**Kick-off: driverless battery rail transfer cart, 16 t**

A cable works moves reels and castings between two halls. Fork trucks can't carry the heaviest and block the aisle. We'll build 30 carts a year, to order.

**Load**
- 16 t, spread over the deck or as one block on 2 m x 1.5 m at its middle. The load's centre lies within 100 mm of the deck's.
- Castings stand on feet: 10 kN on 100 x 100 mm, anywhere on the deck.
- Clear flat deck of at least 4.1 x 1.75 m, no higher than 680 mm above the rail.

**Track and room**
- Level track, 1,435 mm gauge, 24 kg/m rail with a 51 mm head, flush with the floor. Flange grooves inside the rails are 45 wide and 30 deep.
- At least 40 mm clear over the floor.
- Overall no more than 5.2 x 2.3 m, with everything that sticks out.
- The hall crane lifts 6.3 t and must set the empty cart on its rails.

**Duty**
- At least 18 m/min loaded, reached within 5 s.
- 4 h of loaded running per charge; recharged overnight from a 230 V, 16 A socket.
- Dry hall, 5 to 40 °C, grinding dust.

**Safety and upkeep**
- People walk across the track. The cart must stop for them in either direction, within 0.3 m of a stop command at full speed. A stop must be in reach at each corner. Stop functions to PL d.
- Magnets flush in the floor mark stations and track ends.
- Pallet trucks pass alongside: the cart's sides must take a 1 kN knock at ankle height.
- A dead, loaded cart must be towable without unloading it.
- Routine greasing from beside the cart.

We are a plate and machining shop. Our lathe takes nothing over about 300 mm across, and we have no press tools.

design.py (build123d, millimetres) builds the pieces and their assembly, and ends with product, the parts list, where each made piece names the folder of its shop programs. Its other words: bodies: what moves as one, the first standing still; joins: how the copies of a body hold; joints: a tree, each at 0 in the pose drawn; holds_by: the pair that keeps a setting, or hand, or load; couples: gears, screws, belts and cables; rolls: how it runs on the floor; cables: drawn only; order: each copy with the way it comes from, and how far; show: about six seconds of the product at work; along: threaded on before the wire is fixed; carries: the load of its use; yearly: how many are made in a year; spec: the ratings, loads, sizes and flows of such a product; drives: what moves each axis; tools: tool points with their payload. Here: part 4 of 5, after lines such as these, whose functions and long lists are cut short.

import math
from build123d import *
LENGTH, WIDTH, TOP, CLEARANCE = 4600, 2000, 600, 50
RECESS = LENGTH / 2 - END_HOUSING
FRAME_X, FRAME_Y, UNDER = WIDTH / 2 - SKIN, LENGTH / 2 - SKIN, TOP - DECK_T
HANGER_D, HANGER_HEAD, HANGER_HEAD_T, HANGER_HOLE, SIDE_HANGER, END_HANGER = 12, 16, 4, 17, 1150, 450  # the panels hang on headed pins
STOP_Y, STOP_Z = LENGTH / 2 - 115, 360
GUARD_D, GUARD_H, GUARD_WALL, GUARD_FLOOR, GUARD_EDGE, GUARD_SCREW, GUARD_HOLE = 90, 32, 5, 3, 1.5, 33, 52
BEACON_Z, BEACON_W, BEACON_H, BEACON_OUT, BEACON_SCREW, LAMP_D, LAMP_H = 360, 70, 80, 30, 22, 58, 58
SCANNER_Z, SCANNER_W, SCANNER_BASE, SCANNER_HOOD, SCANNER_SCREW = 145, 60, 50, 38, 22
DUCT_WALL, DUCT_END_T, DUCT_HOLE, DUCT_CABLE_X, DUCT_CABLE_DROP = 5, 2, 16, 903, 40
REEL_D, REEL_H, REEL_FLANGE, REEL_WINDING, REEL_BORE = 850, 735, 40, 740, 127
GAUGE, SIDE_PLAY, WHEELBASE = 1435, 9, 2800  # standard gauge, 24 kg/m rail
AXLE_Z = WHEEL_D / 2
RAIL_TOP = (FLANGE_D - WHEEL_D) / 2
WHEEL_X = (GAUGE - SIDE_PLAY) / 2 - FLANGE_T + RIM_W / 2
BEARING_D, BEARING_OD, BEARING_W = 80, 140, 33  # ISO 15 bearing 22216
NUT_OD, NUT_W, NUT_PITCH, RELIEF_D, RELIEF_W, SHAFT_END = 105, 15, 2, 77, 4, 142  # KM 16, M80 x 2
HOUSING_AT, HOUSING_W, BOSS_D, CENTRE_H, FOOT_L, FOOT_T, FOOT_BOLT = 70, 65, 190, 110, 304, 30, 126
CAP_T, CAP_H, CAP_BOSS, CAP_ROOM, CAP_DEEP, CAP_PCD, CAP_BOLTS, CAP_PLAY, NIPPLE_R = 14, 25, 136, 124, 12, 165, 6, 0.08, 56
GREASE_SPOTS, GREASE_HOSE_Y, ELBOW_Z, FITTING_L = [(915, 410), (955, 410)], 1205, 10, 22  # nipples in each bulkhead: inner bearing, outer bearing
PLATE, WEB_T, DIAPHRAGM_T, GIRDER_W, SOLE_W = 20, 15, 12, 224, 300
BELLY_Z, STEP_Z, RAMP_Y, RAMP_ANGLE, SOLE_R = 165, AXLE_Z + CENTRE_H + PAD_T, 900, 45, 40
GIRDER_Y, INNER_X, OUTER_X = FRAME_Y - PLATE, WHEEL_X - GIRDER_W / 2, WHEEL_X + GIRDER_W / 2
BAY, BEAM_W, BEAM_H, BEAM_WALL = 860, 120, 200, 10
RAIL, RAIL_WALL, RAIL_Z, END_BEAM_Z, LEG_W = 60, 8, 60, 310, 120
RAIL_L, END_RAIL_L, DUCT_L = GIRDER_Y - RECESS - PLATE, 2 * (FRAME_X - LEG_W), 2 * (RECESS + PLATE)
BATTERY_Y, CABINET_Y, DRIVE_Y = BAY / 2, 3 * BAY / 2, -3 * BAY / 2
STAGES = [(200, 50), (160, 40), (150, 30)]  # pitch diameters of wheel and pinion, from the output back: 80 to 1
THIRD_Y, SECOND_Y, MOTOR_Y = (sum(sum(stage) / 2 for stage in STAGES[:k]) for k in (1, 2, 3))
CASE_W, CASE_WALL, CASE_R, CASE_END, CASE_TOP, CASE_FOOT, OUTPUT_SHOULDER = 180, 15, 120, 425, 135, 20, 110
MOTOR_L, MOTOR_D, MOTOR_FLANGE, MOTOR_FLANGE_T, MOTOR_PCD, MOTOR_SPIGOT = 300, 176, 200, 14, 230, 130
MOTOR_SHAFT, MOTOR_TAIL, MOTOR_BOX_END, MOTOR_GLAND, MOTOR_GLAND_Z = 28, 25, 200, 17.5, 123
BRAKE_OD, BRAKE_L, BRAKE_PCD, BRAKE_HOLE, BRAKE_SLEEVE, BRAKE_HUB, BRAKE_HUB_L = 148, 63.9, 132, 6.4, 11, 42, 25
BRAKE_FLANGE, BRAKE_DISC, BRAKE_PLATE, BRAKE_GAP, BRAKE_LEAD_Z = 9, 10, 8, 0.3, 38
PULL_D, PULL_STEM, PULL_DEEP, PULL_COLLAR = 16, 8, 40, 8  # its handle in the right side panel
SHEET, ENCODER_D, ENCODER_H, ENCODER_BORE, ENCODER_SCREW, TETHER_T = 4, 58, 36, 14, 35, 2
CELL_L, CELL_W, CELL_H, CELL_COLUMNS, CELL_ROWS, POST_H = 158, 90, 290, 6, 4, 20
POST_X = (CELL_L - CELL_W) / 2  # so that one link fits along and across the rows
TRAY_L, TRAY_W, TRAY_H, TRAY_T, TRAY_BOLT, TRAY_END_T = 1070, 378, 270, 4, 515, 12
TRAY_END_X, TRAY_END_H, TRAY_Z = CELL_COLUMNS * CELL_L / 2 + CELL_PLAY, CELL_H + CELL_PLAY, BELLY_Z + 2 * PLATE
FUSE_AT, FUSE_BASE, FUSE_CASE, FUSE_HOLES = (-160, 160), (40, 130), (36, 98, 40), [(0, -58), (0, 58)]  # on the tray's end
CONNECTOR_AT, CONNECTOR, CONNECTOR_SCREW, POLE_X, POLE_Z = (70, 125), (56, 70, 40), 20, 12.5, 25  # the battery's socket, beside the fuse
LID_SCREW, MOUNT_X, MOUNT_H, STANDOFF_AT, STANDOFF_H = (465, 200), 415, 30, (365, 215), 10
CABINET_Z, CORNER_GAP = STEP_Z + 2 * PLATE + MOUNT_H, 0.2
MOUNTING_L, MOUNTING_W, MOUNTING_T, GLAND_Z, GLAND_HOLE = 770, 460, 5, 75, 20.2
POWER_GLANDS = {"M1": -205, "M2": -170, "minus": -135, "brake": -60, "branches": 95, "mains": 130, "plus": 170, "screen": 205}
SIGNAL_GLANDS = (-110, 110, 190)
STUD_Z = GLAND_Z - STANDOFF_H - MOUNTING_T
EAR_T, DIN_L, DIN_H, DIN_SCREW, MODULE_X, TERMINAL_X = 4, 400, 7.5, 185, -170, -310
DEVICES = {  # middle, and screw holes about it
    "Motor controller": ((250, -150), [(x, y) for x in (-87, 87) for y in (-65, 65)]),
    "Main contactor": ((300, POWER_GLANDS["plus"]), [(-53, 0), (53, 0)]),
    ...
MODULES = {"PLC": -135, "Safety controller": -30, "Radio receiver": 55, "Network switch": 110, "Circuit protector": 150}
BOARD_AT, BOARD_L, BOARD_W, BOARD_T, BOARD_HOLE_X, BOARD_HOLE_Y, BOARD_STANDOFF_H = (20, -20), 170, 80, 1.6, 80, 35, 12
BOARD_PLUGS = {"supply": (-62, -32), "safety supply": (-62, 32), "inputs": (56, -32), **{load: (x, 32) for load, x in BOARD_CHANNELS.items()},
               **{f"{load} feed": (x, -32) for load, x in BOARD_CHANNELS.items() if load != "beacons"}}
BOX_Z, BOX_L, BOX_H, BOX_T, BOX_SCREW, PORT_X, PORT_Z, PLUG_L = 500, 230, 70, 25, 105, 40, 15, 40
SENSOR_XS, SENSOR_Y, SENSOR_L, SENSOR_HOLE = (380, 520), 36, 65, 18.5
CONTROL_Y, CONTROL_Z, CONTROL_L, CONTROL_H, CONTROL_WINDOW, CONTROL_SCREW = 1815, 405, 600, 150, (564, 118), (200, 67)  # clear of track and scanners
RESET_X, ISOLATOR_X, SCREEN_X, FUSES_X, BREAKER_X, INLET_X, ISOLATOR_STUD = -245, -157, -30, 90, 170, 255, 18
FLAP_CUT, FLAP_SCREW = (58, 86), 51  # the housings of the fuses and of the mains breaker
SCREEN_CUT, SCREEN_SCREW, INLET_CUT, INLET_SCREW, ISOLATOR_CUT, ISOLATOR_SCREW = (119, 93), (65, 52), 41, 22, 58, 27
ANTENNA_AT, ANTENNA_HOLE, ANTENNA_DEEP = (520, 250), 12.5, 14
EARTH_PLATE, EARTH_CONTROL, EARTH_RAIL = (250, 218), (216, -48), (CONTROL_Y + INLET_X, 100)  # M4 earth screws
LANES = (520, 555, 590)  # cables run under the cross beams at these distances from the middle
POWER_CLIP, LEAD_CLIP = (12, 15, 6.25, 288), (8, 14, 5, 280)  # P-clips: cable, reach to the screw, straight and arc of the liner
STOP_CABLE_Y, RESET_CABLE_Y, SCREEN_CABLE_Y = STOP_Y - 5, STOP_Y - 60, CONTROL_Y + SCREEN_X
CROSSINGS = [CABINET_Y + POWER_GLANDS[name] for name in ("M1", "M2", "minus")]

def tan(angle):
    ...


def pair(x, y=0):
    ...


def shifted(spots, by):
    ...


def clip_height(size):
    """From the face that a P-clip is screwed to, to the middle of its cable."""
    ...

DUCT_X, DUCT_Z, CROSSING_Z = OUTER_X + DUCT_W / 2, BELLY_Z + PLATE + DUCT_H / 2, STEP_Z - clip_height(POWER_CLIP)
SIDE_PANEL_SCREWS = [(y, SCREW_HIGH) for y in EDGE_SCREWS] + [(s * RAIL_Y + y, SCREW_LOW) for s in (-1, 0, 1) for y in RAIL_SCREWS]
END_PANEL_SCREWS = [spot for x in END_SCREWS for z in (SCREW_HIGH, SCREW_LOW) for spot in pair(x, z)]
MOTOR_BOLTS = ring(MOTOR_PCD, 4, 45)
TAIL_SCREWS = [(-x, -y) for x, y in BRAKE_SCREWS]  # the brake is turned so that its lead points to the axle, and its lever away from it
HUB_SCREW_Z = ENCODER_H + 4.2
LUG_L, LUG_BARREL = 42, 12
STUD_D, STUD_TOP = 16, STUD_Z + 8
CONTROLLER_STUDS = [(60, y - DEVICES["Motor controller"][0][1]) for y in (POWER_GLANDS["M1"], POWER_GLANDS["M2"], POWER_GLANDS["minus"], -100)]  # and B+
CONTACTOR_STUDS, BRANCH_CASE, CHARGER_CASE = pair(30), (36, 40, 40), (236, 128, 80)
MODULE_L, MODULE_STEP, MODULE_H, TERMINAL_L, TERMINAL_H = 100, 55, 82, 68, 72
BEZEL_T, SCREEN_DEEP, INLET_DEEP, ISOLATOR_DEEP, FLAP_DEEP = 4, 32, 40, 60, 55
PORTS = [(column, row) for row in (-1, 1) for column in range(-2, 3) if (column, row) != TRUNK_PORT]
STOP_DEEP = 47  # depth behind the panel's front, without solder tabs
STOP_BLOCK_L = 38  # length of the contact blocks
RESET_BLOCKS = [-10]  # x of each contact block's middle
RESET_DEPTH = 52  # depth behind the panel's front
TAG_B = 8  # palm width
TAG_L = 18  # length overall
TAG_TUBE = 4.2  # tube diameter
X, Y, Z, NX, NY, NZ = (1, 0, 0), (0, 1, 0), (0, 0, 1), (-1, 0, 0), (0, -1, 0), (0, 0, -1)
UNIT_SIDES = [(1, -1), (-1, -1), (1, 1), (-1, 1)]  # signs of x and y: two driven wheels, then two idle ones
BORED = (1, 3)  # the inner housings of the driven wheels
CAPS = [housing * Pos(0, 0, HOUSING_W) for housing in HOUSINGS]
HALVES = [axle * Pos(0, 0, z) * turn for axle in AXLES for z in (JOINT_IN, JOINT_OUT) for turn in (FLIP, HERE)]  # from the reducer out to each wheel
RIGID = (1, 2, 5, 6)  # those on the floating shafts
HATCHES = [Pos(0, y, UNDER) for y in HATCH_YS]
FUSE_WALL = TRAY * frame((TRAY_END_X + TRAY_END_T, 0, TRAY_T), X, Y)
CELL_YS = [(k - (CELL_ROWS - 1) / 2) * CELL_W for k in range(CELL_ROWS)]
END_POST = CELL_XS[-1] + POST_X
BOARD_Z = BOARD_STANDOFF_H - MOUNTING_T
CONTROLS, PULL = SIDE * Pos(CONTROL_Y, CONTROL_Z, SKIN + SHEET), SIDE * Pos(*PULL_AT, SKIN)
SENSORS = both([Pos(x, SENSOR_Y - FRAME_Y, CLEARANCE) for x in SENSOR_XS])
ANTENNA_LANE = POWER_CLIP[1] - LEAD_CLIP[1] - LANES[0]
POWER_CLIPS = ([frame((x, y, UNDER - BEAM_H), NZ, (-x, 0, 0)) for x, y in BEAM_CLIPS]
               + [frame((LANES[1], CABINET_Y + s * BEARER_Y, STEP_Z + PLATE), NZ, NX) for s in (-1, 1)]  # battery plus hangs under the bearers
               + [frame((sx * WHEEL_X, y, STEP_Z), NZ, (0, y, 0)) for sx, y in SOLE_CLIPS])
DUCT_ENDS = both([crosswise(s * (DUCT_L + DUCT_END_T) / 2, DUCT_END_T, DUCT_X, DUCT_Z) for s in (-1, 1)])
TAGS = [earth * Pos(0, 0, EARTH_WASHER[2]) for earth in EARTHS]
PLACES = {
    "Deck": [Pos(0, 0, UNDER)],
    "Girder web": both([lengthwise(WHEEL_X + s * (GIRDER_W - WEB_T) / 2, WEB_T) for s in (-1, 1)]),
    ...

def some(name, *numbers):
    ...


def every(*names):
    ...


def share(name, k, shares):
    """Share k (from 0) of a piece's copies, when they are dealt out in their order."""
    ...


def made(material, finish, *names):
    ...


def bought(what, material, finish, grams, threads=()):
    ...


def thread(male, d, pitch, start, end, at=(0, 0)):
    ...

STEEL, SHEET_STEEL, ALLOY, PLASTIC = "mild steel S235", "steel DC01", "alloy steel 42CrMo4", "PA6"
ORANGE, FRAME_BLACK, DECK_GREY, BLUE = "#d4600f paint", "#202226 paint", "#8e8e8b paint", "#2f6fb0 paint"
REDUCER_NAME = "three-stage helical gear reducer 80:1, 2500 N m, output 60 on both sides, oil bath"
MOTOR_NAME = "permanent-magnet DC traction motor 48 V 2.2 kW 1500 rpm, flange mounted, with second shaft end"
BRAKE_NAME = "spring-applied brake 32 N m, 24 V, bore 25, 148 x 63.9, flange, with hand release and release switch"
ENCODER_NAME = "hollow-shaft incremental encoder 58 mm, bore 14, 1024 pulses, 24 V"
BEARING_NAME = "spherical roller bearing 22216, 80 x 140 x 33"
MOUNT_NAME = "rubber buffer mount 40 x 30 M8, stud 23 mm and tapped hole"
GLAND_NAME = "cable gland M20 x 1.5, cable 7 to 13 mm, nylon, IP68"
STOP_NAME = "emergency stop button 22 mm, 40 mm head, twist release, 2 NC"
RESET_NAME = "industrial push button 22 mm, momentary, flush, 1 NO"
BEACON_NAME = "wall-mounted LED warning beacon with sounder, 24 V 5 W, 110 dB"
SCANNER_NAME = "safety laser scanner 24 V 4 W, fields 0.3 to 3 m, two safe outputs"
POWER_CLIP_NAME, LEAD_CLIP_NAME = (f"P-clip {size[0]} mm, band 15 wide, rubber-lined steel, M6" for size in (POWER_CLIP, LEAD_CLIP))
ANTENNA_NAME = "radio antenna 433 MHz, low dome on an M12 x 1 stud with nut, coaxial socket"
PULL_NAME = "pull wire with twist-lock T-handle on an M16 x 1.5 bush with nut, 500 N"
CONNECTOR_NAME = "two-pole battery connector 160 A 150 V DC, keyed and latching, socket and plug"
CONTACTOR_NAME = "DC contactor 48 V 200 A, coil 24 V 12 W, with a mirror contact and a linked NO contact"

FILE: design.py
STANDARD = {  # screws in tapped holes are set with medium thread locker, but for the earth screws
    "ISO10642 M10x35": ["Hatch screw"], "ISO10642 M6x16": ["Panel screw"], "ISO4017 M20x55": ["Housing bolt"], "ISO4017 M16x45": ["Reducer bolt"],
    "ISO4017 M10x45": ["Coupling bolt"], "ISO4017 M10x30": ["Cap bolt", "Motor bolt"], "ISO4017 M8x20": ["Tray bolt"], "ISO4017 M8x16": ["Terminal bolt"],
    "ISO4017 M8x10": ["Mount bolt"], "ISO4762 M6x80": ["Brake screw"], "ISO4762 M6x35": ["Cover screw"], "ISO4762 M6x25": ["Keeper screw"],
    "ISO4762 M6x12": ["Clip screw"], "ISO4762 M6x10": ["Scanner plate screw"], "ISO4762 M5x40": ["Box screw"],
    "ISO4762 M5x10": ["Fuse screw", "Plate screw", "Device screw", "Control plate screw", "Lid screw", "Duct screw", "Socket screw"],
    "ISO4762 M5x6": ["Rail screw"], "ISO4762 M4x10": ["Beacon screw", "Scanner screw"], "ISO4762 M4x8": ["Guard screw", "Bezel screw"],
    "ISO4762 M4x6": ["Encoder screw", "Earth screw"],
    "ISO4762 M3x6": ["Board screw"], "ISO4026 M12x16": ["Hatch plug"], "ISO4026 M4x8": ["Encoder set screw"], "ISO7040 M10": ["Coupling nut"],
    "ISO7089 M20": ["Housing washer"], "ISO7089 M16": ["Reducer washer"], "ISO7089 M8": ["Mount washer"], "ISO7089 M6": ["Keeper washer"],
    "ISO4026 M24x40": ["Hoist plug", "Tow plug"], "ISO2338 12x40": ["Dowel", "Housing dowel"], "CLINCH M5": ["Clinch nut"], "STANDOFF M5x10": ["Standoff"],
    "STANDOFF M3x12": ["Board standoff"],
}
PIECES = {
    **made(STEEL, DECK_GREY, "Deck", "Hatch", "Hatch rib"),
    **made(STEEL, FRAME_BLACK, "Girder web", "Girder top", "Girder sole", "Tall diaphragm", "Short diaphragm", "Bearing pad", "Cross beam", "End beam",
           "Middle rib", "End rib",
           "Drive hanger", "Drive bed", "Outrigger", "Bulkhead", "Edge channel", "Side rail", "Recess rail", "End rail", "Hatch ledge", "Bearer",
           "Battery tray", "Tray end", "Tray eye", "Scanner plate"),
    **made(STEEL, "#565c64 paint", "Cable duct", "Duct end"),
    **made(STEEL, ORANGE, "Side panel", "Control side panel", "Front panel", "Rear panel", "Panel hanger"),
    **made(STEEL, "light grey paint", "Control plate"),
    **made(STEEL, "zinc steel", "Encoder plate", "Mounting plate"),
    **made(STEEL, "steel", "Locating ring"),
    **made(SHEET_STEEL, "light grey paint", "Cabinet", "Cabinet lid"),
    **made(ALLOY, "dark steel", "Wheel"),  # the casting grade, quenched and tempered
    **made(ALLOY, "steel", "Driven shaft", "Idle shaft", "Floating shaft", "Spacer"),  # from bar that comes quenched and tempered
    **made("ductile iron", BLUE, "Bearing housing"),
    **made("steel C45", BLUE, "Blind cap", "Bored cap"),
    **made("aluminium 6061-T6", "#f0a81e paint", "Stop guard"),
    **made("phenolic laminate", "brown plastic", "Cell keeper", "Battery cover"),
    **made("copper", "tin", "Cell link"),
    **made("foam", "black foam", "Lid gasket"),  # closed-cell EPDM
    **made("FR4", "green", "Output board"),
    **{name: {"bought": size} for size, names in STANDARD.items() for name in names},
    "Wheel key": bought("parallel key DIN6885 A 22 x 14 x 90, steel C45", "steel C45", "bright steel", 206),
    "Shear key": bought("parallel key DIN6885 A 18 x 11 x 70, steel C45", "steel C45", "bright steel", 103),
    "Coupling key": bought("parallel key DIN6885 A 18 x 11 x 70, steel C45", "steel C45", "bright steel", 103),
    "Motor key": bought("parallel key DIN6885 A 8 x 7 x 40, steel C45", "steel C45", "bright steel", 17),
    "Brake key": bought("parallel key DIN6885 A 8 x 7 x 20, steel C45", "steel C45", "bright steel", 8),
    "Bearing inner ring": bought(BEARING_NAME, "bearing steel 100Cr6", "bright steel", 1250),
    "Bearing outer ring": bought(BEARING_NAME, "bearing steel 100Cr6", "bright steel", 850),
    "Lock nut": bought("shaft lock nut KM 16, M80 x 2", "steel C45", "blackened steel", 400,
                       [thread(False, BEARING_D, NUT_PITCH, 0, NUT_W)]),
    "Tab washer": bought("tab washer DIN 5406 MB 16", SHEET_STEEL, "bright steel", 46),
    "Wheel seal": bought("rotary shaft seal 90 x 110 x 12, type A, nbr", "rubber NBR", "black rubber", 83),
    "Cap seal": bought("rotary shaft seal 70 x 90 x 10, type A, nbr", "rubber NBR", "black rubber", 56),
    "Grease nipple": bought("grease nipple M10x1, DIN 71412 A, straight", "zinc steel", "zinc steel", 6, [thread(True, 10, 1, -5.5, 0)]),
    "Grease elbow": bought("swivel elbow M10x1 for 8 mm grease hose, 400 bar", "zinc steel", "zinc steel", 26, [thread(True, 10, 1, -6, 0)]),
    "Grease union": bought("straight union M10x1 for 8 mm grease hose, 400 bar", "zinc steel", "zinc steel", 18, [thread(True, 10, 1, -6, 0)]),
    "Coupling half": bought("crowned gear coupling half, bore 60 with keyway, 2500 N m", "steel C45", "blackened steel", 4800),
    "Rigid half": bought("rigid flanged half for a gear coupling, bore 60 with keyway, 2500 N m", "steel C45", "blackened steel", 4200),
    "Reducer case": bought(REDUCER_NAME, "cast iron", BLUE, 62000,
                           [thread(False, 10, 1.5, CASE_W / 2, CASE_W / 2 - 22, (MOTOR_Y + x, y)) for x, y in MOTOR_BOLTS]),
    "Reducer output shaft": bought(REDUCER_NAME, "case-hardening steel 16MnCr5", "steel", 23000),
    "Reducer third shaft": bought(REDUCER_NAME, "case-hardening steel 16MnCr5", "steel", 7900),
    "Reducer second shaft": bought(REDUCER_NAME, "case-hardening steel 16MnCr5", "steel", 5100),
    "Reducer input shaft": bought(REDUCER_NAME, "case-hardening steel 16MnCr5", "steel", 900),
    "Motor stator": bought(MOTOR_NAME, "steel", "#4a4f55 paint", 27000, [thread(False, 6, 1, MOTOR_L, MOTOR_L - 18, spot) for spot in TAIL_SCREWS]),
    "Motor rotor": bought(MOTOR_NAME, "steel", "copper", 15000),
    "Brake body": bought(BRAKE_NAME, STEEL, "zinc steel", 3971),
    "Brake plate": bought(BRAKE_NAME, STEEL, "grey steel", 957),
    "Brake disc": bought(BRAKE_NAME, "steel", "black", 415),
    "Brake lever": bought(BRAKE_NAME, STEEL, "zinc steel", 190),
    "Release bush": bought(PULL_NAME, "zinc steel", "zinc steel", 75, [thread(True, PULL_D, 1.5, 0, -PULL_DEEP)]),
    "Release handle": bought(PULL_NAME, "aluminium", "red paint", 80),
    "Release nut": bought(PULL_NAME, "zinc steel", "zinc steel", 9, [thread(False, PULL_D, 1.5, 0, 5)]),
    "Brake circlip": bought("shaft circlip DIN 471 25 x 1.2, groove 23.9 x 1.3", "spring steel", "blackened spring steel", 1.8),
    "Encoder body": bought(ENCODER_NAME, "aluminium", "black paint", 220),
    "Encoder hub": bought(ENCODER_NAME, "stainless steel 304", "bright steel", 80,
                          [{"male": False, "d": 4, "pitch": 0.7, "from": [0, -15, HUB_SCREW_Z], "to": [0, -ENCODER_BORE / 2, HUB_SCREW_Z]}]),
    "Cell": bought("sealed lead-acid traction cell 2 V 180 Ah, M8 terminals", "ABS", "#3f8a3c plastic", 12500,
                   [thread(False, 8, 1.25, CELL_H + POST_H, CELL_H + POST_H - 17, spot) for spot in pair(POST_X)]),
    "Cable lug": bought("crimp cable lug 25 mm2, M8", "copper", "tin", 14),
    "Battery socket": bought(CONNECTOR_NAME, "PA6-GF30 V0", "grey plastic", 190),
    "Battery plug": bought(CONNECTOR_NAME, "PA6-GF30 V0", "grey plastic", 130),
    "Lid spacer": bought("steel spacer washer 5.3 x 10 x 2", "zinc steel", "zinc steel", 0.9),
    "Lid washer": bought("toothed lock washer DIN 6798 A 5.3", "spring steel", "zinc steel", 0.2),
    "Cover pillar": bought("aluminium round spacer M6 x 20, plain, outside 12", "aluminium", "plain aluminium", 4.4),
    "Mount foot": bought(MOUNT_NAME, "zinc steel", "zinc steel", 28, [thread(True, 8, 1.25, 0, -23)]),
    "Mount rubber": bought(MOUNT_NAME, "rubber NR", "black rubber", 37),
    "Mount top": bought(MOUNT_NAME, "zinc steel", "zinc steel", 22, [thread(False, 8, 1.25, MOUNT_H, MOUNT_H - 8)]),
    "Gland body": bought(GLAND_NAME, PLASTIC, "black plastic", 6.5, [thread(True, 20, 1.5, 1, -8)]),
    "Gland seal": bought(GLAND_NAME, "rubber", "black rubber", 2.1),
    "Gland dome": bought(GLAND_NAME, PLASTIC, "black plastic", 4.2),
    "Gland nut": bought(GLAND_NAME, PLASTIC, "black plastic", 2, [thread(False, 20, 1.5, -2, -8)]),
    "Motor controller": bought("four-quadrant DC motor controller 48 V 200 A, CAN, key input with precharge, two-channel safe torque off", "aluminium",
                               "black paint", 2000),
    "Main fuse": bought("fuse 100 A 80 V DC in a covered holder", "bakelite", "white plastic", 220),
    "Branch fuses": bought("fuse holders 80 V DC with fuses 32 A, 10 A and 5 A, in a flush housing with flap, IP65", "PC-ABS", "grey plastic", 260),
    "Mains breaker": bought("two-pole residual current circuit breaker 230 V 16 A 30 mA, in a flush housing with flap and earth terminal, IP65", "PC-ABS",
                            "grey plastic", 320),
    "Branch terminals": bought("covered terminal block, 3 poles 6 mm2", PLASTIC, "light grey plastic", 70),
    "Main contactor": bought(CONTACTOR_NAME, "bakelite", "black plastic", 650),
    "Second contactor": bought(CONTACTOR_NAME, "bakelite", "black plastic", 650),
    "Charger": bought("three-stage battery charger 230 V to 48 V 25 A, with drive interlock contact", "aluminium", "aluminium", 3400),
    "Converter": bought("DC-DC converter 48 V to 24 V 10 A, current limited", "aluminium", "aluminium", 600),
    "DIN rail": bought("top-hat rail EN 60715 35 x 7.5, 400 long", "zinc steel", "zinc steel", 140),
    "PLC": bought("compact PLC 24 V 12 W, 14 inputs, 10 outputs, CAN, Ethernet, DIN rail clip", "PC-ABS", "#3c4650 plastic", 420),
    "Safety controller": bought("safety controller PL e, 24 V 8 W, 24 safe inputs with test pulses, 6 safe outputs 2 A, Ethernet, DIN rail clip", "PC-ABS",
                                "yellow plastic", 450),
    "Circuit protector": bought("electronic circuit breaker 24 V, 6 channels 1 to 6 A, remote reset, DIN rail clip", "PC-ABS", "grey plastic", 160),
    "Radio receiver": bought("radio remote control receiver 24 V 3 W, CAN, two-channel stop output, DIN rail clip", "PC-ABS", "orange plastic", 260),
    "Network switch": bought("Ethernet switch 5 ports with PoE, 24 V 3 W, DIN rail clip", "PC-ABS", "grey plastic", 170),
    "Terminal row": bought("row of double-deck terminal blocks 2.5 mm2 with end clamps, DIN rail clip", PLASTIC, "light grey plastic", 800),
    "Emergency stop body": bought(STOP_NAME, PLASTIC, "black plastic", 14, [thread(True, 22, 1.5, -13, -0.5)]),
    "Emergency stop head": bought(STOP_NAME, PLASTIC, "#a01414 plastic", 14),
    "Emergency stop nut": bought(STOP_NAME, PLASTIC, "grey plastic", 4, [thread(False, 22, 1.5, -8, -2)]),
    "Emergency stop contacts": bought(STOP_NAME, PLASTIC, "grey plastic", 28),
    "Reset barrel": bought(RESET_NAME, PLASTIC, "black plastic", 12, [thread(True, 22, 1.5, -1, -14)]),
    "Reset button": bought(RESET_NAME, "PC", "green plastic", 2.5),
    "Reset nut": bought(RESET_NAME, PLASTIC, "grey plastic", 3, [thread(False, 22, 1.5, -2, -7)]),
    "Reset blocks": bought(RESET_NAME, PLASTIC, "grey plastic", 19),
    "Touch screen": bought("touch screen panel 4.3 inch, PoE, 24 V 4 W", "PC-ABS", "black plastic", 280),
    "Charge inlet": bought("panel inlet 230 V 16 A with earth contact, cap and plug-in switch", PLASTIC, "blue plastic", 110),
    "Battery isolator": bought("battery isolator switch 48 V 200 A", PLASTIC, "red plastic", 260),
    "Antenna": bought(ANTENNA_NAME, "ABS", "black plastic", 45, [thread(True, 12, 1, 0, -ANTENNA_DEEP)]),
    "Antenna nut": bought(ANTENNA_NAME, "brass", "nickel", 4, [thread(False, 12, 1, 0, 4)]),
    "Earth washer": bought("toothed lock washer DIN 6798 A 4.3", "spring steel", "zinc steel", 0.1),
    "Earth tag": bought("bare ring terminal 2.5 mm2, M4", "copper, tinned", "tin", 1.2),
    # the grommets are slit, so that they go on the finished harness; the slit is not drawn
    "Grommet": {**bought("slit rubber grommet for a 16 mm hole, 16 x 12, 2 mm panel", "rubber", "black rubber", 1.4), "flexible": True},
    "Beacon sounder": bought(BEACON_NAME, "ABS", "white plastic", 220),
    "Beacon lamp": bought(BEACON_NAME, "PC", "#8a1018 plastic", 60),
    "Scanner base": bought(SCANNER_NAME, "aluminium", "#5a5c62 paint", 200,
                           [thread(False, 4, 0.7, 0, 10, spot) for spot in pair(SCANNER_SCREW, SCANNER_BASE / 2)]),
    "Scanner hood": bought(SCANNER_NAME, "PC", "black plastic", 50),
    "Proximity sensor": bought("magnetic proximity sensor M18 x 1, 24 V, range 70 mm, two monitored outputs", "brass", "nickel", 50,
                               [thread(True, 18, 1, 0, SENSOR_L - 12)]),
    "Sensor nut": bought("hex lock nut M18x1, 24 across flats, 4 high", "brass", "nickel", 8, [thread(False, 18, 1, 0, 4)]),
    "Distribution box": bought("sensor distribution box, 9 eight-pole sockets M12 and trunk cable, 24 V", PLASTIC, "yellow plastic", 450,
                               [thread(False, 12, 1, BOX_T, BOX_T - 11, (c * PORT_X, r * PORT_Z)) for c, r in PORTS]),
    "Sensor plug": bought("moulded cable plug M12, keyed", "TPU", "black plastic", 15, [thread(True, 12, 1, 0, -9)]),
    "Power clip band": bought(POWER_CLIP_NAME, "zinc steel", "zinc steel", 10.1),
    "Power clip liner": {**bought(POWER_CLIP_NAME, "rubber", "black rubber", 1.8), "flexible": True},
    "Lead clip band": bought(LEAD_CLIP_NAME, "zinc steel", "zinc steel", 8.6),
    "Lead clip liner": {**bought(LEAD_CLIP_NAME, "rubber", "black rubber", 1.3), "flexible": True},
    "Reel": {**bought(f"steel reel {REEL_D} x {REEL_H} wound with cable, the load", "steel", "#232528 paint", 1200000), "prop": True},
}
for name, paint in (("Panel screw", ORANGE), ("Hatch screw", DECK_GREY), ("Hatch plug", DECK_GREY), ("Hoist plug", DECK_GREY)):
    PIECES[name]["finish"] = paint  # heads painted over

# ---------------------------------------------------------------- bodies and joins
SHAFTS = every("Driven shaft", "Idle shaft")
CAP_NAMES = [f"Bored cap-{BORED.index(k) + 1}" if k in BORED else f"Blind cap-{k + 1 - sum(b < k for b in BORED)}" for k in range(len(CAPS))]
KEYED = [shaft for k in (1, 2) for shaft in ("Reducer output shaft-1", f"Floating shaft-{k}", f"Floating shaft-{k}", f"Driven shaft-{k}")]
HALF_NAMES = [f"Rigid half-{RIGID.index(k) + 1}" if k in RIGID else f"Coupling half-{k + 1 - sum(r < k for r in RIGID)}" for k in range(len(HALVES))]
PANELS = every("Control side panel", "Side panel", "Front panel", "Rear panel")


def rolling(k):
    """All that turns with wheel k (from 0)."""
    return [SHAFTS[k], *(copy for name in ("Wheel", "Wheel key", "Spacer", "Bearing inner ring", "Tab washer", "Lock nut") for copy in share(name, k, 4))]


def joined(kind, firsts, seconds):
    """Each of the first copies to each of the second."""
    return [[a, b, kind] for a in firsts for b in seconds]


def paired(kind, firsts, seconds):
    return [[a, b, kind] for a, b in zip(firsts, seconds, strict=True)]


def girder_welds(k):
    """MAG fillet welds of one girder and of all that hangs on its side of the frame."""
    (inner, outer), top, sole = share("Girder web", k, 2), share("Girder top", k, 2), share("Girder sole", k, 2)
    diaphragms = share("Tall diaphragm", k, 2) + share("Short diaphragm", k, 2)
    arms = share("Outrigger", k, 2) + share("Bulkhead", k, 2)
    ends = every("End beam")[::1 - 2 * k]
    return (joined("weld", [inner, outer], top + sole + diaphragms + ["Deck-1"] + ends) + joined("weld", top, diaphragms) + joined("weld", sole, girder_pads(k))
            + joined("weld", [inner], every("Cross beam", "Hatch ledge", "Bearer")) + joined("weld", [outer], arms + share("Cable duct", k, 2))
            + joined("weld", share("Edge channel", k, 2), arms + ["Deck-1"] + ends)
            + joined("weld", share("Recess rail", k, 2), share("Bulkhead", k, 2))
            + paired("weld", share("Side rail", k, 2), share("Bulkhead", k, 2)) + paired("weld", share("Side rail", k, 2), ends))


def girder_pads(k):
    return share("Bearing pad", k, 4) + share("Bearing pad", k + 2, 4)


JOINS = (
    girder_welds(0) + girder_welds(1)
    + joined("weld", ["Deck-1"], every("Cross beam", "End beam", "Middle rib", "End rib", "Hatch ledge"))
    + joined("weld", every("Middle rib"), some("Cross beam", 2, 3)) + joined("weld", every("Drive hanger"), some("Cross beam", 1, 2) + ["Drive bed-1"])
    + joined("weld", share("End rib", 0, 2), ["Cross beam-1", "End beam-1"]) + joined("weld", share("End rib", 1, 2), ["Cross beam-5", "End beam-2"])
    + paired("weld", every("End rail"), every("End beam"))
    + [weld for k, hatch in enumerate(every("Hatch")) for weld in joined("weld", [hatch], share("Hatch rib", k, len(HATCHES)))]
    + [weld for k, panel in enumerate(PANELS) for weld in joined("weld", [panel], share("Panel hanger", k, len(PANELS)))]
    + paired("weld", every("Tray end"), every("Tray eye")) + [["Lid gasket-1", "Cabinet lid-1", "glue"]]
    + joined("weld", every("Battery tray"), every("Tray end")) + joined("rests", every("Cell"), every("Battery tray"))
    + [fit for k in range(4) for fit in joined("press", [SHAFTS[k]], share("Wheel", k, 4) + share("Bearing inner ring", k, 4))]
    + paired("press", every("Wheel seal"), every("Bearing housing")) + paired("press", every("Cap seal"), every("Bored cap"))
    + paired("press", HALF_NAMES, KEYED) + joined("press", ["Drive bed-1"], every("Dowel")) + paired("press", every("Bearing pad"), every("Housing dowel"))
    + [["Brake circlip-1", "Motor rotor-1", "snap"]]
    + joined("press", ["Cabinet-1"], every("Clinch nut", "Standoff")) + joined("press", ["Mounting plate-1"], every("Board standoff"))
    + joined("snap", ["DIN rail-1"], every(*MODULES)) + [["Terminal row-1", "DIN rail-2", "snap"]]
    + joined("rests", every("Reel"), ["Deck-1"]) + paired("rests", some("Reel", 1, 3, 3, 4), some("Hatch", 3, 1, 2, 2))
)
BODIES = {
    "frame": ["Deck-1"],
    "drive axle": rolling(0) + rolling(1) + HALF_NAMES + every("Floating shaft", "Coupling key", "Coupling bolt", "Coupling nut", "Reducer output shaft"),
    "right idle wheel": rolling(2),
    "left idle wheel": rolling(3),
    "third shaft": every("Reducer third shaft"),
    "second shaft": every("Reducer second shaft"),
    "motor rotor": every("Motor rotor", "Motor key", "Reducer input shaft", "Brake key", "Brake disc", "Brake circlip", "Encoder hub", "Encoder set screw"),
    "brake lever": every("Brake lever"),
    "release handle": every("Release handle"),
}


def hinge(body, x, y):
    return {"name": body, "type": "hinge", "on": "frame", "moves": body, "at": [x, y, RAIL_TOP + AXLE_Z], "axis": X}


def mesh(follows, drive, stage, *between):
    wheel, pinion = STAGES[stage]
    return {"follows": follows, "drive": drive, "ratio": -wheel / pinion, "between": [f"Reducer {name} shaft-1" for name in between], "unit": True}


# ---------------------------------------------------------------- order of assembly
def put(copies, way=Z, travel=100):
    return {"put": list(copies), "from": list(way), "travel": travel}


def along(copies, *moves):
    return {"put": list(copies), "path": [list(move) for move in moves]}


def group(name, steps, way=Z, travel=100):
    return [{"group": name, "steps": steps}, put([f"@{name}"], way, travel)]


def opposite(way):
    return tuple(-v for v in way)


def girder_steps(k):
    out, (inner, outer) = (X, NX)[k], share("Girder web", k, 2)
    return group(f"girder {k + 1}", [
        put(share("Girder top", k, 2)), put(share("Tall diaphragm", k, 2) + share("Short diaphragm", k, 2), NZ, 50), put([inner], opposite(out), 50),
        put([outer], out, 50),
        put(share("Girder sole", k, 2), NZ, 200), put(girder_pads(k), NZ, 200)], out, 500)


def side_steps(k):
    out = (X, NX)[k]
    return [put(share(name, k, 2), out, 200) for name in ("Cable duct", "Outrigger", "Bulkhead", "Edge channel", "Side rail", "Recess rail")]


def housing_steps(j, way):
    """Housing j (from 0) goes on its shaft with seal, greased bearing and nut; its cap is bedded on flange sealant."""
    rings = [[copy] for copy in share("Locating ring", j // 2, 4)] if j % 2 == 0 else []
    one = lambda *names: [f"{name}-{j + 1}" for name in names]
    lid = [put([CAP_NAMES[j]]), put(one("Grease elbow"), way, 20)] + ([put(share("Cap seal", j // 2, 2), opposite(way), 40)] if j in BORED else [])
    return [put(one("Bearing housing"), way, 200), put(one("Wheel seal"), way, 200), *[put(r, way, 200) for r in rings[:1]],
            put(one("Bearing inner ring", "Bearing outer ring"), way, 200), put(one("Tab washer"), way, 200), put(one("Lock nut"), way, 200),
            *[put(r, way, 200) for r in rings[1:]],
            *group(f"cap {j + 1}", lid, way, 200), put(share("Cap bolt", j, 8), way, 140)]


def coupling_steps(k, way):
    return [along([f"Coupling key-{k}"], (0, 0, 20), Vector(way) * 120), put([HALF_NAMES[k - 1]], way, 100)]


def wheel_steps(k):
    out = (UNIT_SIDES[k][0], 0, 0)
    steps = [put([SHAFTS[k]]), put(share("Wheel key", k, 4), Z, 40), put(share("Wheel", k, 4), out, 220), put(share("Spacer", k, 4), out, 120),
             *housing_steps(2 * k, out), *housing_steps(2 * k + 1, opposite(out)), *(coupling_steps(4 * k + 4, opposite(out)) if k < 2 else [])]
    return group(f"wheel unit {k + 1}", steps, NZ, 400)


def flange_steps(name, joint, way, travel):
    """A coupling's bolts or nuts come up from below, in front of the shaft and behind it."""
    copies = share(name, joint, 4)
    behind = [copy for copy, place in zip(every(name), PLACES[name]) if copy in copies and place.position.Y > -WHEELBASE / 2]
    return [along(row, Vector(way) * travel, (0, side * 60, 0), (0, 0, -300))
            for side, row in ((1, behind), (-1, [copy for copy in copies if copy not in behind]))]


def floating_steps(k):
    out = (X, NX)[k]
    return [*group(f"floating shaft {k + 1}", [put(share("Floating shaft", k, 2)), *coupling_steps(4 * k + 2, opposite(out)), *coupling_steps(4 * k + 3, out)],
                   NZ, 300),
            *flange_steps("Coupling bolt", 2 * k, out, 50), *flange_steps("Coupling nut", 2 * k, opposite(out), 20),
            *flange_steps("Coupling bolt", 2 * k + 1, opposite(out), 50), *flange_steps("Coupling nut", 2 * k + 1, out, 20)]


def panel_steps(k, out):
    """Panel k (from 0) gets its hangers, goes in a little high and drops on them; it hangs there while its screws go in."""
    steps = [put([PANELS[k]]), put(share("Panel hanger", k, len(PANELS)), opposite(out), 20)]
    return [{"group": f"panel {k + 1}", "steps": steps}, along([f"@panel {k + 1}"], (0, 0, (HANGER_HOLE - HANGER_D) / 2), Vector(out) * 100)]


def duct_end_steps(k):
    """Closes a duct at its bulkhead, then fits the grease unions and nipples above it; all come in from the cart's side."""
    place = DUCT_ENDS[k].position
    way, side = Vector(0, place.Y, 0).normalized(), Vector(place.X, 0, 0).normalized()
    steps = [put(share("Duct end", k, len(DUCT_ENDS))), put(share("Grommet", k, len(DUCT_ENDS)), way, 20)]
    return [{"group": f"duct end {k + 1}", "steps": steps}, along([f"@duct end {k + 1}"], way * 5, side * 200),
            along(share("Duct screw", k, len(DUCT_ENDS)), way * 20, side * 200),
            along(share("Grease union", k, len(DUCT_ENDS)), way * 20, side * 200),
            along(share("Grease nipple", k, len(DUCT_ENDS)), way * -20, side * 200)]


def end_steps(k):
    out, inward = ((NY, Y), (Y, NY))[k]
    ours = lambda *names: [copy for name in names for copy in share(name, k, 2)]
    return [put(ours("Distribution box"), inward, 60), along(ours("Box screw"), Vector(inward) * 120, (0, 0, -500)), put(ours("Sensor plug"), inward, 20),
            *group(f"scanner {k + 1}", [put(ours("Scanner plate")), put(ours("Scanner base", "Scanner hood"), out, 30),
                                        put(ours("Scanner screw"), inward, 20)], inward, 120),
            along(ours("Scanner plate screw"), Vector(inward) * 80, (0, 0, -100)), *panel_steps(2 + k, out),
            put(every("Panel screw")[2 * len(SIDE_PANEL_SCREWS):][k * len(END_PANEL_SCREWS):][:len(END_PANEL_SCREWS)], out, 30),
            put(ours("Beacon sounder", "Beacon lamp"), out, 80), put(ours("Beacon screw"), out, 80),
            put(ours("Tow plug"), out, 80)]


def gland_steps(row, out):
    return [put([copy for name in ("Gland body", "Gland seal", "Gland dome") for copy in every(name)[row]], out, 40),
            put(every("Gland nut")[row], opposite(out), 20)]


def button_steps(front, nut, blocks, out):
    return [put(front, out, 30), put([nut], opposite(out), 30), put([blocks], opposite(out), 30)]


def earth_steps(n, way):
    return [put([f"Earth {part}-{n}"], way, 20) for part in ("washer", "tag", "screw")]


def side_panel_steps(k):
    out = (X, NX)[k]
    steps = [*panel_steps(k, out), put(every("Panel screw")[k * len(SIDE_PANEL_SCREWS):][:len(SIDE_PANEL_SCREWS)], out, 30)]
    for n in (2 * k + 1, 2 * k + 2):
        body, head, nut, blocks = (f"Emergency stop {part}-{n}" for part in ("body", "head", "nut", "contacts"))
        steps += group(f"stop button {n}", [put([f"Stop guard-{n}"]), *button_steps([body, head], nut, blocks, out)], out, 100)
    return steps + [put(share("Guard screw", k, 2), out, 50)]


OVER_GEAR = [f"Power clip {part}-{k + 1}" for part in ("band", "liner") for k, clip in enumerate(POWER_CLIPS)  # over a girder's sole or a bearing's cap
             if round(clip.position.X) == LANES[-1] or round(clip.position.Z) == STEP_Z + PLATE]
ORDER = [
    # the frame is welded on the upturned deck
    put(every("Deck")), *[put(every(name), NZ, 300) for name in ("Hatch ledge", "Cross beam", "Middle rib", "End rib", "Drive hanger", "Drive bed")],
    *girder_steps(0), put(every("Bearer"), NX, 1700), *girder_steps(1), *side_steps(0), *side_steps(1),
    *[put(share(name, k, 2), way, 100) for name in ("End beam", "End rail") for k, way in enumerate((NY, Y))],
    # running gear and drive
    put(every("Shear key", "Housing dowel"), NZ, 250), *[step for k in range(4) for step in wheel_steps(k)], put(every("Housing washer"), NZ, 250),
    put(every("Housing bolt"), NZ, 250),
    put(every("Dowel"), NZ, 100),
    *group("drive", [
        put(every("Reducer case", "Reducer output shaft", "Reducer third shaft", "Reducer second shaft", "Reducer input shaft")), *coupling_steps(1, X),
        *coupling_steps(5, NX),
        *group("motor", [put(every("Motor stator", "Motor rotor")), put(every("Motor key"), Z, 20), put(every("Brake key"), NZ, 20),
                         put(every("Brake body", "Brake plate", "Brake disc", "Brake lever"), X, 130), put(every("Brake circlip"), X, 90),
                         put(every("Encoder plate"), X, 70), put(every("Brake screw"), X, 90),
                         put(every("Encoder body", "Encoder hub"), X, 60), put(every("Encoder screw"), X, 50), put(every("Encoder set screw"), Z, 100)], X,
                         120),
        put(every("Motor bolt"), X, 40)], NZ, 350),
    put(every("Reducer washer"), NZ, 250), put(every("Reducer bolt"), NZ, 250), *floating_steps(0), *floating_steps(1),
    # battery and cabinet, through the hatches
    *group("battery", [
        put(every("Battery tray")), put(every("Tray end"), Z, 300), put(every("Tray eye"), Z, 160), put(every("Main fuse", "Battery socket"), X, 50),
        put(every("Fuse screw", "Socket screw"), X, 50), put(every("Cell"), Z, 320),
        *[put(every(name), Z, 40) for name in ("Cell keeper", "Keeper washer", "Keeper screw")], put(every("Cell link", "Cable lug"), Z, 20),
        *[put(every(name), Z, 40) for name in ("Terminal bolt", "Cover pillar", "Battery cover", "Cover screw")]], Z, 450),
    put(every("Tray bolt"), Z, 450), along(every("Battery plug"), (0, 0, 40), (15, 0, 0), (0, 0, 300)),
    put(every("Mount foot", "Mount rubber", "Mount top"), Z, 300),
    *group("cabinet", [
        put(every("Cabinet")), put(every("Standoff"), NZ, 20), put(every("Clinch nut"), NZ, 20),
        *gland_steps(slice(len(POWER_GLANDS)), X), *gland_steps(slice(len(POWER_GLANDS), None), NX),
        *group("mounting plate", [put(every("Mounting plate")), put(every("Board standoff"), NZ, 20), put(every(*DEVICES, "DIN rail", "Output board"), Z, 100),
                                  put(every("Device screw", "Rail screw", "Board screw"), Z, 100), put(every(*MODULES, "Terminal row"), Z, 100),
                                  *earth_steps(1, Z)], Z, 160),
        put(every("Plate screw"), Z, 160)], Z, 250),
    put(every("Mount washer"), Z, 250), put(every("Mount bolt"), Z, 250), put(every("Lid spacer"), Z, 120),
    *group("lid", [put(every("Cabinet lid")), put(every("Lid gasket"), NZ, 30)], Z, 120), put(every("Lid washer"), Z, 120), put(every("Lid screw"), Z, 120),
    # clips, sensors, panels and controls
    *[step for k in range(len(DUCT_ENDS)) for step in duct_end_steps(k)],
    *earth_steps(3, NX), along(OVER_GEAR, (0, 0, -5), (-60, 0, 0), (0, 0, -400)),
    put([copy for copy in every("Power clip band", "Power clip liner", "Lead clip band", "Lead clip liner") if copy not in OVER_GEAR], NZ, 400),
    put(every("Clip screw"), NZ, 400),
    *[step for n in range(1, len(SENSORS) + 1) for step in group(f"sensor {n}", [put([f"Proximity sensor-{n}"]), put([f"Sensor nut-{n}"], Z, 60)], Z, 80)],
    put(every("Sensor nut")[len(SENSORS):], NZ, 20),
    *side_panel_steps(0), *side_panel_steps(1), *end_steps(0), *end_steps(1), put(every("Antenna"), Y, 30), put(every("Antenna nut"), NY, 20),
    put(every("Release bush", "Release handle"), X, 80), put(every("Release nut"), NX, 70),
    *group("controls", [put(every("Control plate")), put(every("Touch screen", "Charge inlet", "Battery isolator", "Branch fuses", "Mains breaker"), X, 80),
                        put(every("Bezel screw"), X, 50), *button_steps(every("Reset barrel", "Reset button"), "Reset nut-1", "Reset blocks-1", X),
                        *earth_steps(2, NX)], X, 100),
    put(every("Control plate screw"), X, 50),
    *[step for k, hatch in enumerate(every("Hatch"))
      for step in group(f"hatch {k + 1}", [put([hatch]), put(share("Hatch rib", k, len(HATCHES)), NZ, 50)], Z, 100)],
    put(every("Hatch screw", "Hatch plug", "Hoist plug"), Z, 50), put(every("Reel"), Z, 100),
]


# ---------------------------------------------------------------- cables
def cable(d, colour, *points):
    """A cable on the frame that runs straight from corner to corner, and bends at 3.3 diameters."""
    points = [Vector(x, y, RAIL_TOP + z) for x, y, z in points]
    ways = [(b - a).normalized() for a, b in zip(points, points[1:])]
    through = [(points[0], ways[0])]
    for corner, before, after in zip(points[1:], ways, ways[1:]):
        reach = 3.3 * d * tan(before.get_angle(after) / 2)
        through += [(corner - before * reach, before), (corner + after * reach, after)]
    through.append((points[-1], ways[-1]))
    return {"d": d, "finish": f"{colour} rubber", "through": [["frame", [round(v, 2) for v in p], [round(v, 4) for v in way]] for p, way in through]}


def inside(x, y, z, name=None):
    """A point in the cabinet, counted from the mounting plate's middle or from a device's."""
    dx, dy = DEVICES[name][0] if name else (0, 0)
    return (x + dx, CABINET_Y + y + dy, CABINET_Z + STANDOFF_H + MOUNTING_T + z)


def stud(name, spot, side=(1, 0)):
    """Where a heavy cable's lug meets a power stud."""
    return inside(spot[0] + side[0] * STUD_D / 2, spot[1] + side[1] * STUD_D / 2, STUD_Z, name)


def wire(colour, start, end, height):
    """Control wires in the cabinet rise from a terminal, run square at their own height and drop on the next."""
    z = inside(0, 0, height)[2]
    corner = [(start[0], end[1], z)] if min(abs(start[0] - end[0]), abs(start[1] - end[1])) > 30 else []
    return cable(WIRE_D, colour, start, (*start[:2], z), *corner, (*end[:2], z), end)


def module(name, side, along=0):
    return inside(MODULE_X + side * (MODULE_L / 2 - 8), MODULES[name] + along, MODULE_STEP)


def terminal(y):
    return inside(TERMINAL_X + TERMINAL_L / 2 - 8, y, TERMINAL_H)


def board(plug, aside=0):
    return inside(BOARD_AT[0] + BOARD_PLUGS[plug][0] + aside, BOARD_AT[1] + BOARD_PLUGS[plug][1], BOARD_Z + BOARD_T)


def port(column, row, drop):
    """From a plug of the front distribution box inward by drop, to where the cable turns down."""
    x, y, z = column * PORT_X, BOX_T + PLUG_L - GIRDER_Y, BOX_Z + row * PORT_Z
    return [(x, y, z), (x, y + drop, z)]


def rear(points):
    return [(-x, -y, z) for x, y, z in points]


def from_port(column, row, drop, z, x, *rest):
    """Down from a plug to the height z, across to x, and on through the rest."""
    start = port(column, row, drop)
    y = start[1][1]
    return [*start, (start[1][0], y, z), *([(x, y, z)] if x != start[1][0] else []), *rest]


def to_port(column, row, y, x):
    """From the clip under the end cross beam, at x, to a plug."""
    plug = port(column, row, 0)[0]
    return [(x, y, CLIP_Z), (plug[0], y, CLIP_Z), (plug[0], y, plug[2]), plug]


def stop_run(side):
    """From the front distribution box through a clip under the girder, and up into a stop button."""
    low = LEAD_Z - 10
    return from_port(2 * side, -1, STOP_DROP, LEAD_Z, side * (WHEEL_X + 40),
                     *[(side * x, -STOP_CABLE_Y, z) for x, z in ((OUTER_X, low), (STOP_X, low), (STOP_X, STOP_Z - STOP_BLOCK_L / 2))])


def by_duct(side, k, z=CROSSING_Z):
    """Under a girder at the height z, through grommets k of its duct to the front, and back under the girder."""
    x, y = side * DUCT_CABLE_X, CROSSINGS[k]
    dip = [(x, s * (DUCT_L / 2 + 100), CROSSING_Z - k * DUCT_CABLE_DROP) for s in (1, -1) if k]
    return [(x, y, z), *dip, (x, -y, z)]


def down_to(start, x, z):
    """Straight out through a gland to x, and down to the height z."""
    return [start, (x, *start[1:]), (x, start[1], z)]


def motor_cable(k):
    start, gland, height = stud("Motor controller", CONTROLLER_STUDS[k]), MOTOR_AXIS + (1 - 2 * k) * MOTOR_GLAND, AXLE_Z + MOTOR_GLAND_Z
    return cable(POWER_D, "orange", *down_to(start, DROP_X, CROSSING_Z), *by_duct(1, k), (WHEEL_X - 50, -CROSSINGS[k], CROSSING_Z), (LANES[1], gland, height),
                 (CASE_W / 2 + MOTOR_BOX_END + 20, gland, height))


def brake_cable():
    start, (*low, gland), x, y = board("brake"), along_plate("brake", 150), BRAKE_X + BRAKE_LEAD_Z, MOTOR_AXIS - BRAKE_OD / 2 - 6
    high = inside(0, 0, 90)[2]
    return cable(SIGNAL_D, "black", start, (*start[:2], high), (*low[0][:2], high), *low, *down_to(gland, LEAD_DROP_X, LEAD_Z),
                 (LEAD_DROP_X, CROSSINGS[2], LEAD_Z), *by_duct(1, 2, LEAD_Z), (CLIP_X, -CROSSINGS[2], LEAD_Z), (x, y - 35, LEAD_Z), (x, y - 35, AXLE_Z),
                 (x, y, AXLE_Z))


def grease_hoses(k):
    """From the caps of wheel k (from 0) to its two nipples; the inner hose crosses under the girder."""
    (sx, sy), (inner, outer) = UNIT_SIDES[k], GREASE_SPOTS
    reach, y, z, end = HOUSING_AT + HOUSING_W + CAP_H + ELBOW_Z, WHEELBASE / 2 - FITTING_L, AXLE_Z + NIPPLE_R, RECESS + PLATE + FITTING_L
    runs = [[(WHEEL_X - reach, y, z), (WHEEL_X - reach, GREASE_HOSE_Y, z), (WHEEL_X - reach, GREASE_HOSE_Y, LEAD_Z), (inner[0], GREASE_HOSE_Y, LEAD_Z),
             (inner[0], GREASE_HOSE_Y, inner[1]), (inner[0], end, inner[1])],
            [(WHEEL_X + reach, y, z), (WHEEL_X + reach, y - 100, z), (outer[0], y - 250, outer[1]), (outer[0], end, outer[1])]]
    return [cable(SIGNAL_D, "black", *[(sx * a, sy * b, c) for a, b, c in run]) for run in runs]


def lug(row):
    """Where a cable leaves the lug on an end cell of this row."""
    return (END_POST + LUG_L, BATTERY_Y + CELL_YS[row], TRAY_Z + TRAY_T + CELL_H + POST_H + LUG_BARREL / 2 + 0.5)


def tray_wall(across, up, out=POLE_Z):
    """A point in front of the tray's end that carries fuse and socket."""
    return tuple((FUSE_WALL * Pos(across, up, out)).position)


def to_socket(across, side):
    """Down the tray's end, along its foot behind the tray's bolt, and up into a pole of the socket."""
    pole = CONNECTOR_AT[0] + side * POLE_X
    return [tray_wall(across, 30, 8), tray_wall(pole, 30, 8), tray_wall(pole, CONNECTOR_AT[1] - CONNECTOR[1] / 2)]


def from_plug(side, up):
    return [tray_wall(CONNECTOR_AT[0] + side * POLE_X, height) for height in (CONNECTOR_AT[1] + CONNECTOR[1], up)]


def behind(along, deep, up=0):
    """A point behind the control plate, counted from the middle of its face."""
    return tuple((CONTROLS * Pos(along, up, -deep)).position)


def to_controls(lane, along, deep, up, z=CROSSING_Z):
    """From a lane under the right girder, and up into a device on the control plate."""
    end = behind(along, deep, up)
    return [(lane, end[1], z), (*end[:2], z), end]


def plate_wire(colour, start, end, deep, up=None):
    """Between the backs of two devices on the control plate, as (along, deep, up); it runs at this depth, and at this height."""
    heights = [(start[0], start[2]), *([(start[0], up)] if up else []), (end[0], end[2])]
    return cable(WIRE_D, colour, behind(*start), *[behind(along, deep, height) for along, height in heights], behind(*end))


def along_plate(gland, x):
    """From x, low over the mounting plate, and up to the inside of a gland."""
    return [inside(at, POWER_GLANDS[gland], z) for at, z in ((x, 25), (350, 25), (410, STUD_Z))]

def to_flap(gland, x, lane, along):
    """From inside the cabinet through a clip under the last cross beam, to a housing on the control plate."""
    *low, start = along_plate(gland, x)
    return [*low, *to_clip(start, lane, CLIP_Z), (lane, 2 * BAY + 50, CLIP_Z), (lane, 2 * BAY + 120, CROSSING_Z),
            *to_controls(lane, along, 40, 1.5 - FLAP_CUT[1] / 2)]


def to_clip(start, lane, z):
    """From inside the cabinet through a gland, and down to the height of a clip under the last cross beam."""
    return [start, (lane, *start[1:]), (lane, 2 * BAY - 120, start[2]), (lane, 2 * BAY - 120, z)]


def earth(n, *points):
    """A green and yellow wire through the points, and straight into the barrel of an earth tag."""
    barrel = [tuple((TAGS[n - 1] * Pos(TAG_L - TAG_B / 2 + lead, 0, TAG_TUBE / 2)).position) for lead in (20, 0)]
    return cable(WIRE_D, "green", *points, *barrel)


POWER_D, SIGNAL_D, LEAD_D, WIRE_D = POWER_CLIP[0], LEAD_CLIP[0], 5, 4
(DROP_X, CLIP_X, MINUS_X), LEAD_DROP_X, CLIP_Z, BEARER_CLIP_Z = LANES, 505, UNDER - BEAM_H - clip_height(POWER_CLIP), CROSSING_Z + PLATE
STOP_X, LEAD_Z = WIDTH / 2 + GUARD_FLOOR - STOP_DEEP + 8, STEP_Z - clip_height(LEAD_CLIP)
STOP_DROP, MOTOR_AXIS, BRAKE_X = GIRDER_Y - BOX_T - PLUG_L - STOP_CABLE_Y, MOTOR_Y - WHEELBASE / 2, CASE_W / 2 + MOTOR_L
END_RUNS = [
    from_port(-1, -1, 45, SCANNER_Z + SCANNER_BASE / 2, 0, (0, RAIL_WALL + 20 - FRAME_Y, SCANNER_Z + SCANNER_BASE / 2)),  # scanner
    from_port(0, -1, 30, BEACON_Z, 0, (0, -LENGTH / 2, BEACON_Z)),  # beacon
    *[from_port(1, row, drop, z, x, (x, SENSOR_Y - FRAME_Y, z), (x, SENSOR_Y - FRAME_Y, CLEARANCE + SENSOR_L))
      for row, drop, z, x in zip((-1, 1), (45, 70), (180, 195), SENSOR_XS)],  # station, overtravel
]
RESET_BACK = (RESET_X + RESET_BLOCKS[0], RESET_DEPTH)
RESET_RUN = [*rear(port(0, 1, STOP_DROP + STOP_CABLE_Y - RESET_CABLE_Y)), *to_controls(0, RESET_CABLE_Y - CONTROL_Y, 84, -14, LEAD_Z),
             behind(RESET_BACK[0], 84, -14), behind(*RESET_BACK, -14)]
SWITCH, SCREEN_GLAND = module("Network switch", 1, 8), inside(400, POWER_GLANDS["screen"], STUD_Z)
SCREEN_RUN = [SWITCH, (*SWITCH[:2], inside(0, 0, 95)[2]), *[inside(x, POWER_GLANDS["screen"], 95) for x in (-60, 200)],
              *down_to(SCREEN_GLAND, LEAD_DROP_X, LEAD_Z), *to_controls(LEAD_DROP_X, SCREEN_X, SCREEN_DEEP - 10, 1.5 - SCREEN_CUT[1] / 2, LEAD_Z)]
TRUNKS, TRUNK_TURN = [inside(TERMINAL_X - TERMINAL_L / 2, y, STUD_Z) for y in SIGNAL_GLANDS[:2]], -2 * BAY - 230
CONTACTOR_OUT, CONTROLLER_PLUS = stud("Second contactor", CONTACTOR_STUDS[1], (0, -1)), stud("Motor controller", CONTROLLER_STUDS[3], (0, 1))
MINUS = [inside(*spot, STUD_TOP, "Motor controller") for spot in shifted([(0, -3), (0, 3)], CONTROLLER_STUDS[2])]
ENCODER_X = BRAKE_X + BRAKE_L + SHEET + ENCODER_H / 2
PLUS, FUSE_X, MINUS_LUG, MINUS_STUD = lug(0), tray_wall(0, 0)[0], lug(-1), stud("Motor controller", CONTROLLER_STUDS[2])
PLUG_PLUS, PLUG_MINUS, TO_ISOLATOR = from_plug(-1, 335), from_plug(1, 240), (ISOLATOR_DEEP - 8, -STUD_D / 2)
CHARGER_END, BRANCH_END = (DEVICES[name][0][0] + case[0] / 2 for name, case in (("Charger", CHARGER_CASE), ("Branch terminals", BRANCH_CASE)))
RADIO, ANTENNA_Z = inside(MODULE_X - MODULE_L / 2 + 16, MODULES["Radio receiver"] + 20, STUD_Z), UNDER - BEAM_H - clip_height(LEAD_CLIP)
RADIO_TURN = inside(MODULE_X - MODULE_L / 2 - 30, SIGNAL_GLANDS[2], STUD_Z)


def contactor(name, x, y=-20):
    """A terminal on a contactor's top: the coil in the middle, the auxiliary contacts beside it."""
    return inside(x, y, 50, name)


def branch(y):
    return inside(0, y, BRANCH_CASE[2], "Branch terminals")


def safety(along):
    return module("Safety controller", 1, along)


# Supply rails
#   48 V, 54 A rated and 110 A peak, 25 mm2: cells, 100 A fuse and plug on the tray, isolator, two contactors in series, motor controller, motor on M1 and M2.
#   48 V branches, 4 mm2, from the fuses behind the flap: 32 A from the isolator's battery stud to the charger, so that it charges with the cart switched
#     off; from the switched stud 10 A to the converter, and 5 A to the controller's key input, which precharges it before the contactors close.
#   230 V, 7 A, three cores: inlet, residual current breaker, charger. Control plate, frame and mounting plate each have an earth screw; toothed washers
#     earth the lid.
#   24 V, 10 A: converter, circuit protector, terminal row. Channels: each trunk 2 A, PLC 2 A, safety controller 2 A, radio and switch 2 A, and the output
#     board 6 A, whose 5 A fuse also feeds the safety controller's outputs. A tripped channel is reset from the screen, or by the isolator.
# Commands (each control cable carries both poles, and screened pairs for signals)
#   The radio receiver talks to the PLC by CAN, and the PLC to the motor controller. The switch joins PLC, safety controller and screen, which it also feeds.
#   Encoder and station sensors (which read magnets in the floor): boxes, trunks and terminal row to the PLC. Beacons 0.4 A: output board, trunks and boxes.
# Stop circuit, two channels with test pulses, PL d
#   23 inputs of the safety controller: by the boxes and trunks, each end's two stop buttons in series (4), scanners (4), overtravel sensors (4), the
#     encoder's tracks (2), reset (1) and the inlet's plug-in switch (1); by wires of their own, the radio's stop and loss of signal (2), the contactors'
#     mirror contacts (2), the controller's precharge signal (1), the charger's interlock (1) and the brake's release switch (1).
#   5 outputs: one to each contactor's coil (0.5 A), two to the controller's safe torque off, and one to the brake (1.7 A) through the NO contacts of both
#     contactors. The coils' three feeds have a plug each on the output board, whose switches the PLC works. The brake has a cable of its own, which
#     carries no other supply.
#   Buttons, radio stop, a charging plug or a brake released by hand bar both directions; a scanner or an overtravel sensor bars only travel toward its own
#     end, so the cart can back away. A contactor that has not dropped bars the next start.
# Cables end in crimped lugs, ferrules or keyed plugs; of these only the battery's lugs and plug, the earth tags and the M12 plugs are drawn
CABLES = [
    cable(POWER_D, "red", PLUS, (FUSE_X, *PLUS[1:]), *[tray_wall(FUSE_AT[0], FUSE_AT[1] + up) for up in (80, FUSE_CASE[1] / 2)]),
    cable(POWER_D, "red", tray_wall(FUSE_AT[0], FUSE_AT[1] - FUSE_CASE[1] / 2), *to_socket(FUSE_AT[0], -1)),
    cable(POWER_D, "black", MINUS_LUG, (FUSE_X + 3, *MINUS_LUG[1:]), *to_socket(170, 1)),
    cable(POWER_D, "red", *PLUG_PLUS, (CLIP_X, BAY - 170, PLUG_PLUS[1][2]), (CLIP_X, BAY - 170, CLIP_Z), (CLIP_X, BAY + 100, CLIP_Z),
          *[(CLIP_X, y, BEARER_CLIP_Z) for y in (BAY + 180, CABINET_Y + 180)], (MINUS_X - 5, CABINET_Y + 270, CROSSING_Z),
          *to_controls(MINUS_X - 5, ISOLATOR_X - ISOLATOR_STUD, *TO_ISOLATOR)),
    cable(POWER_D, "black", *PLUG_MINUS, (MINUS_X + 5, *PLUG_MINUS[1][1:]), (MINUS_X, BAY - 170, CLIP_Z), (MINUS_X, BAY + 130, CLIP_Z),
          (MINUS_X, BAY + 130, MINUS_STUD[2]), (MINUS_X, *MINUS_STUD[1:]), MINUS_STUD),
    cable(POWER_D, "red", *down_to(stud("Main contactor", CONTACTOR_STUDS[1]), DROP_X, CROSSING_Z),
          *to_controls(DROP_X, ISOLATOR_X + ISOLATOR_STUD, *TO_ISOLATOR)),
    cable(POWER_D, "red", stud("Main contactor", CONTACTOR_STUDS[0], (0, -1)), stud("Second contactor", CONTACTOR_STUDS[0], (0, 1))),
    cable(POWER_D, "red", CONTACTOR_OUT, CONTROLLER_PLUS),
    motor_cable(0), motor_cable(1), brake_cable(),
    plate_wire("red", (ISOLATOR_X - ISOLATOR_STUD, ISOLATOR_DEEP, 0), (FUSES_X + 15, FLAP_DEEP, 34), 76, 34),
    plate_wire("red", (ISOLATOR_X + ISOLATOR_STUD, ISOLATOR_DEEP, 0), (FUSES_X - 15, FLAP_DEEP, 28), 76, 28),
    cable(POWER_D, "grey", *to_flap("branches", BRANCH_END, CLIP_X, FUSES_X)),
    cable(POWER_D, "blue", behind(INLET_X, INLET_DEEP), *[behind(x, FLAP_DEEP + 42) for x in (INLET_X, BREAKER_X)], behind(BREAKER_X, FLAP_DEEP)),
    cable(POWER_D, "blue", *to_flap("mains", CHARGER_END, DROP_X, BREAKER_X)),
    earth(1, *[inside(CHARGER_END + out, EARTH_PLATE[1], 22) for out in (0, 12)]),
    earth(2, *[behind(x, INLET_DEEP + out) for x, out in ((INLET_X - 14, 0), (INLET_X - 14, 18), (EARTH_CONTROL[0] - 3, 18), (EARTH_CONTROL[0], -15))]),
    earth(3, *[behind(INLET_X, INLET_DEEP + out, up) for out, up in ((0, -14), (18, -14), (18, -50))]),
    plate_wire("yellow", (INLET_X, INLET_DEEP, 14), (*RESET_BACK, 14), 68),  # the plug-in switch shares the reset's lead
    cable(SIGNAL_D, "black", *RESET_RUN),
    cable(SIGNAL_D, "green", *SCREEN_RUN),
    cable(POWER_D, "grey", TRUNKS[0], (-DROP_X, *TRUNKS[0][1:]), *[(-DROP_X, CROSSINGS[0], z) for z in (TRUNKS[0][2], CROSSING_Z)], *by_duct(-1, 0),
          (-CLIP_X, -CROSSINGS[0], CROSSING_Z), (-CLIP_X, 100 - WHEELBASE / 2, CLIP_Z), *to_port(-2, 1, TRUNK_TURN, -CLIP_X)),
    cable(POWER_D, "grey", *to_clip(TRUNKS[1], -CLIP_X, CLIP_Z), *rear(to_port(-2, 1, TRUNK_TURN, CLIP_X))),
    cable(SIGNAL_D, "black", RADIO, (RADIO_TURN[0], *RADIO[1:]), *to_clip(RADIO_TURN, ANTENNA_LANE, ANTENNA_Z), (ANTENNA_LANE, 2 * BAY + 80, ANTENNA_Z),
          *[(-ANTENNA_AT[0], y, ANTENNA_AT[1]) for y in (2 * BAY + 180, LENGTH / 2 - ANTENNA_DEEP)]),
    *[cable(SIGNAL_D, "black", *run) for side in (-1, 1) for run in (stop_run(side), rear(stop_run(side)))],
    cable(LEAD_D, "green", (ENCODER_X, MOTOR_AXIS, AXLE_Z + ENCODER_D / 2 + 12), (ENCODER_X, MOTOR_AXIS, CLIP_Z), (CLIP_X, MOTOR_AXIS, CLIP_Z),
          *to_port(0, 1, TRUNK_TURN - 25, CLIP_X)),
    *[cable(LEAD_D, "black", *run) for run in END_RUNS + [rear(run) for run in END_RUNS]],
    # 48 V branches and 24 V
    wire("red", branch(-14), inside(68, 20, 38, "Converter"), 92),
    wire("black", MINUS[0], inside(68, -20, 38, "Converter"), 107),
    wire("red", inside(105, -50, CHARGER_CASE[2], "Charger"), branch(14), 102),
    wire("black", inside(95, -30, CHARGER_CASE[2], "Charger"), MINUS[1], 107),
    wire("red", branch(0), inside(-20, 60, 50, "Motor controller"), 107),
    wire("blue", inside(-68, 0, 38, "Converter"), module("Circuit protector", 1), 117),
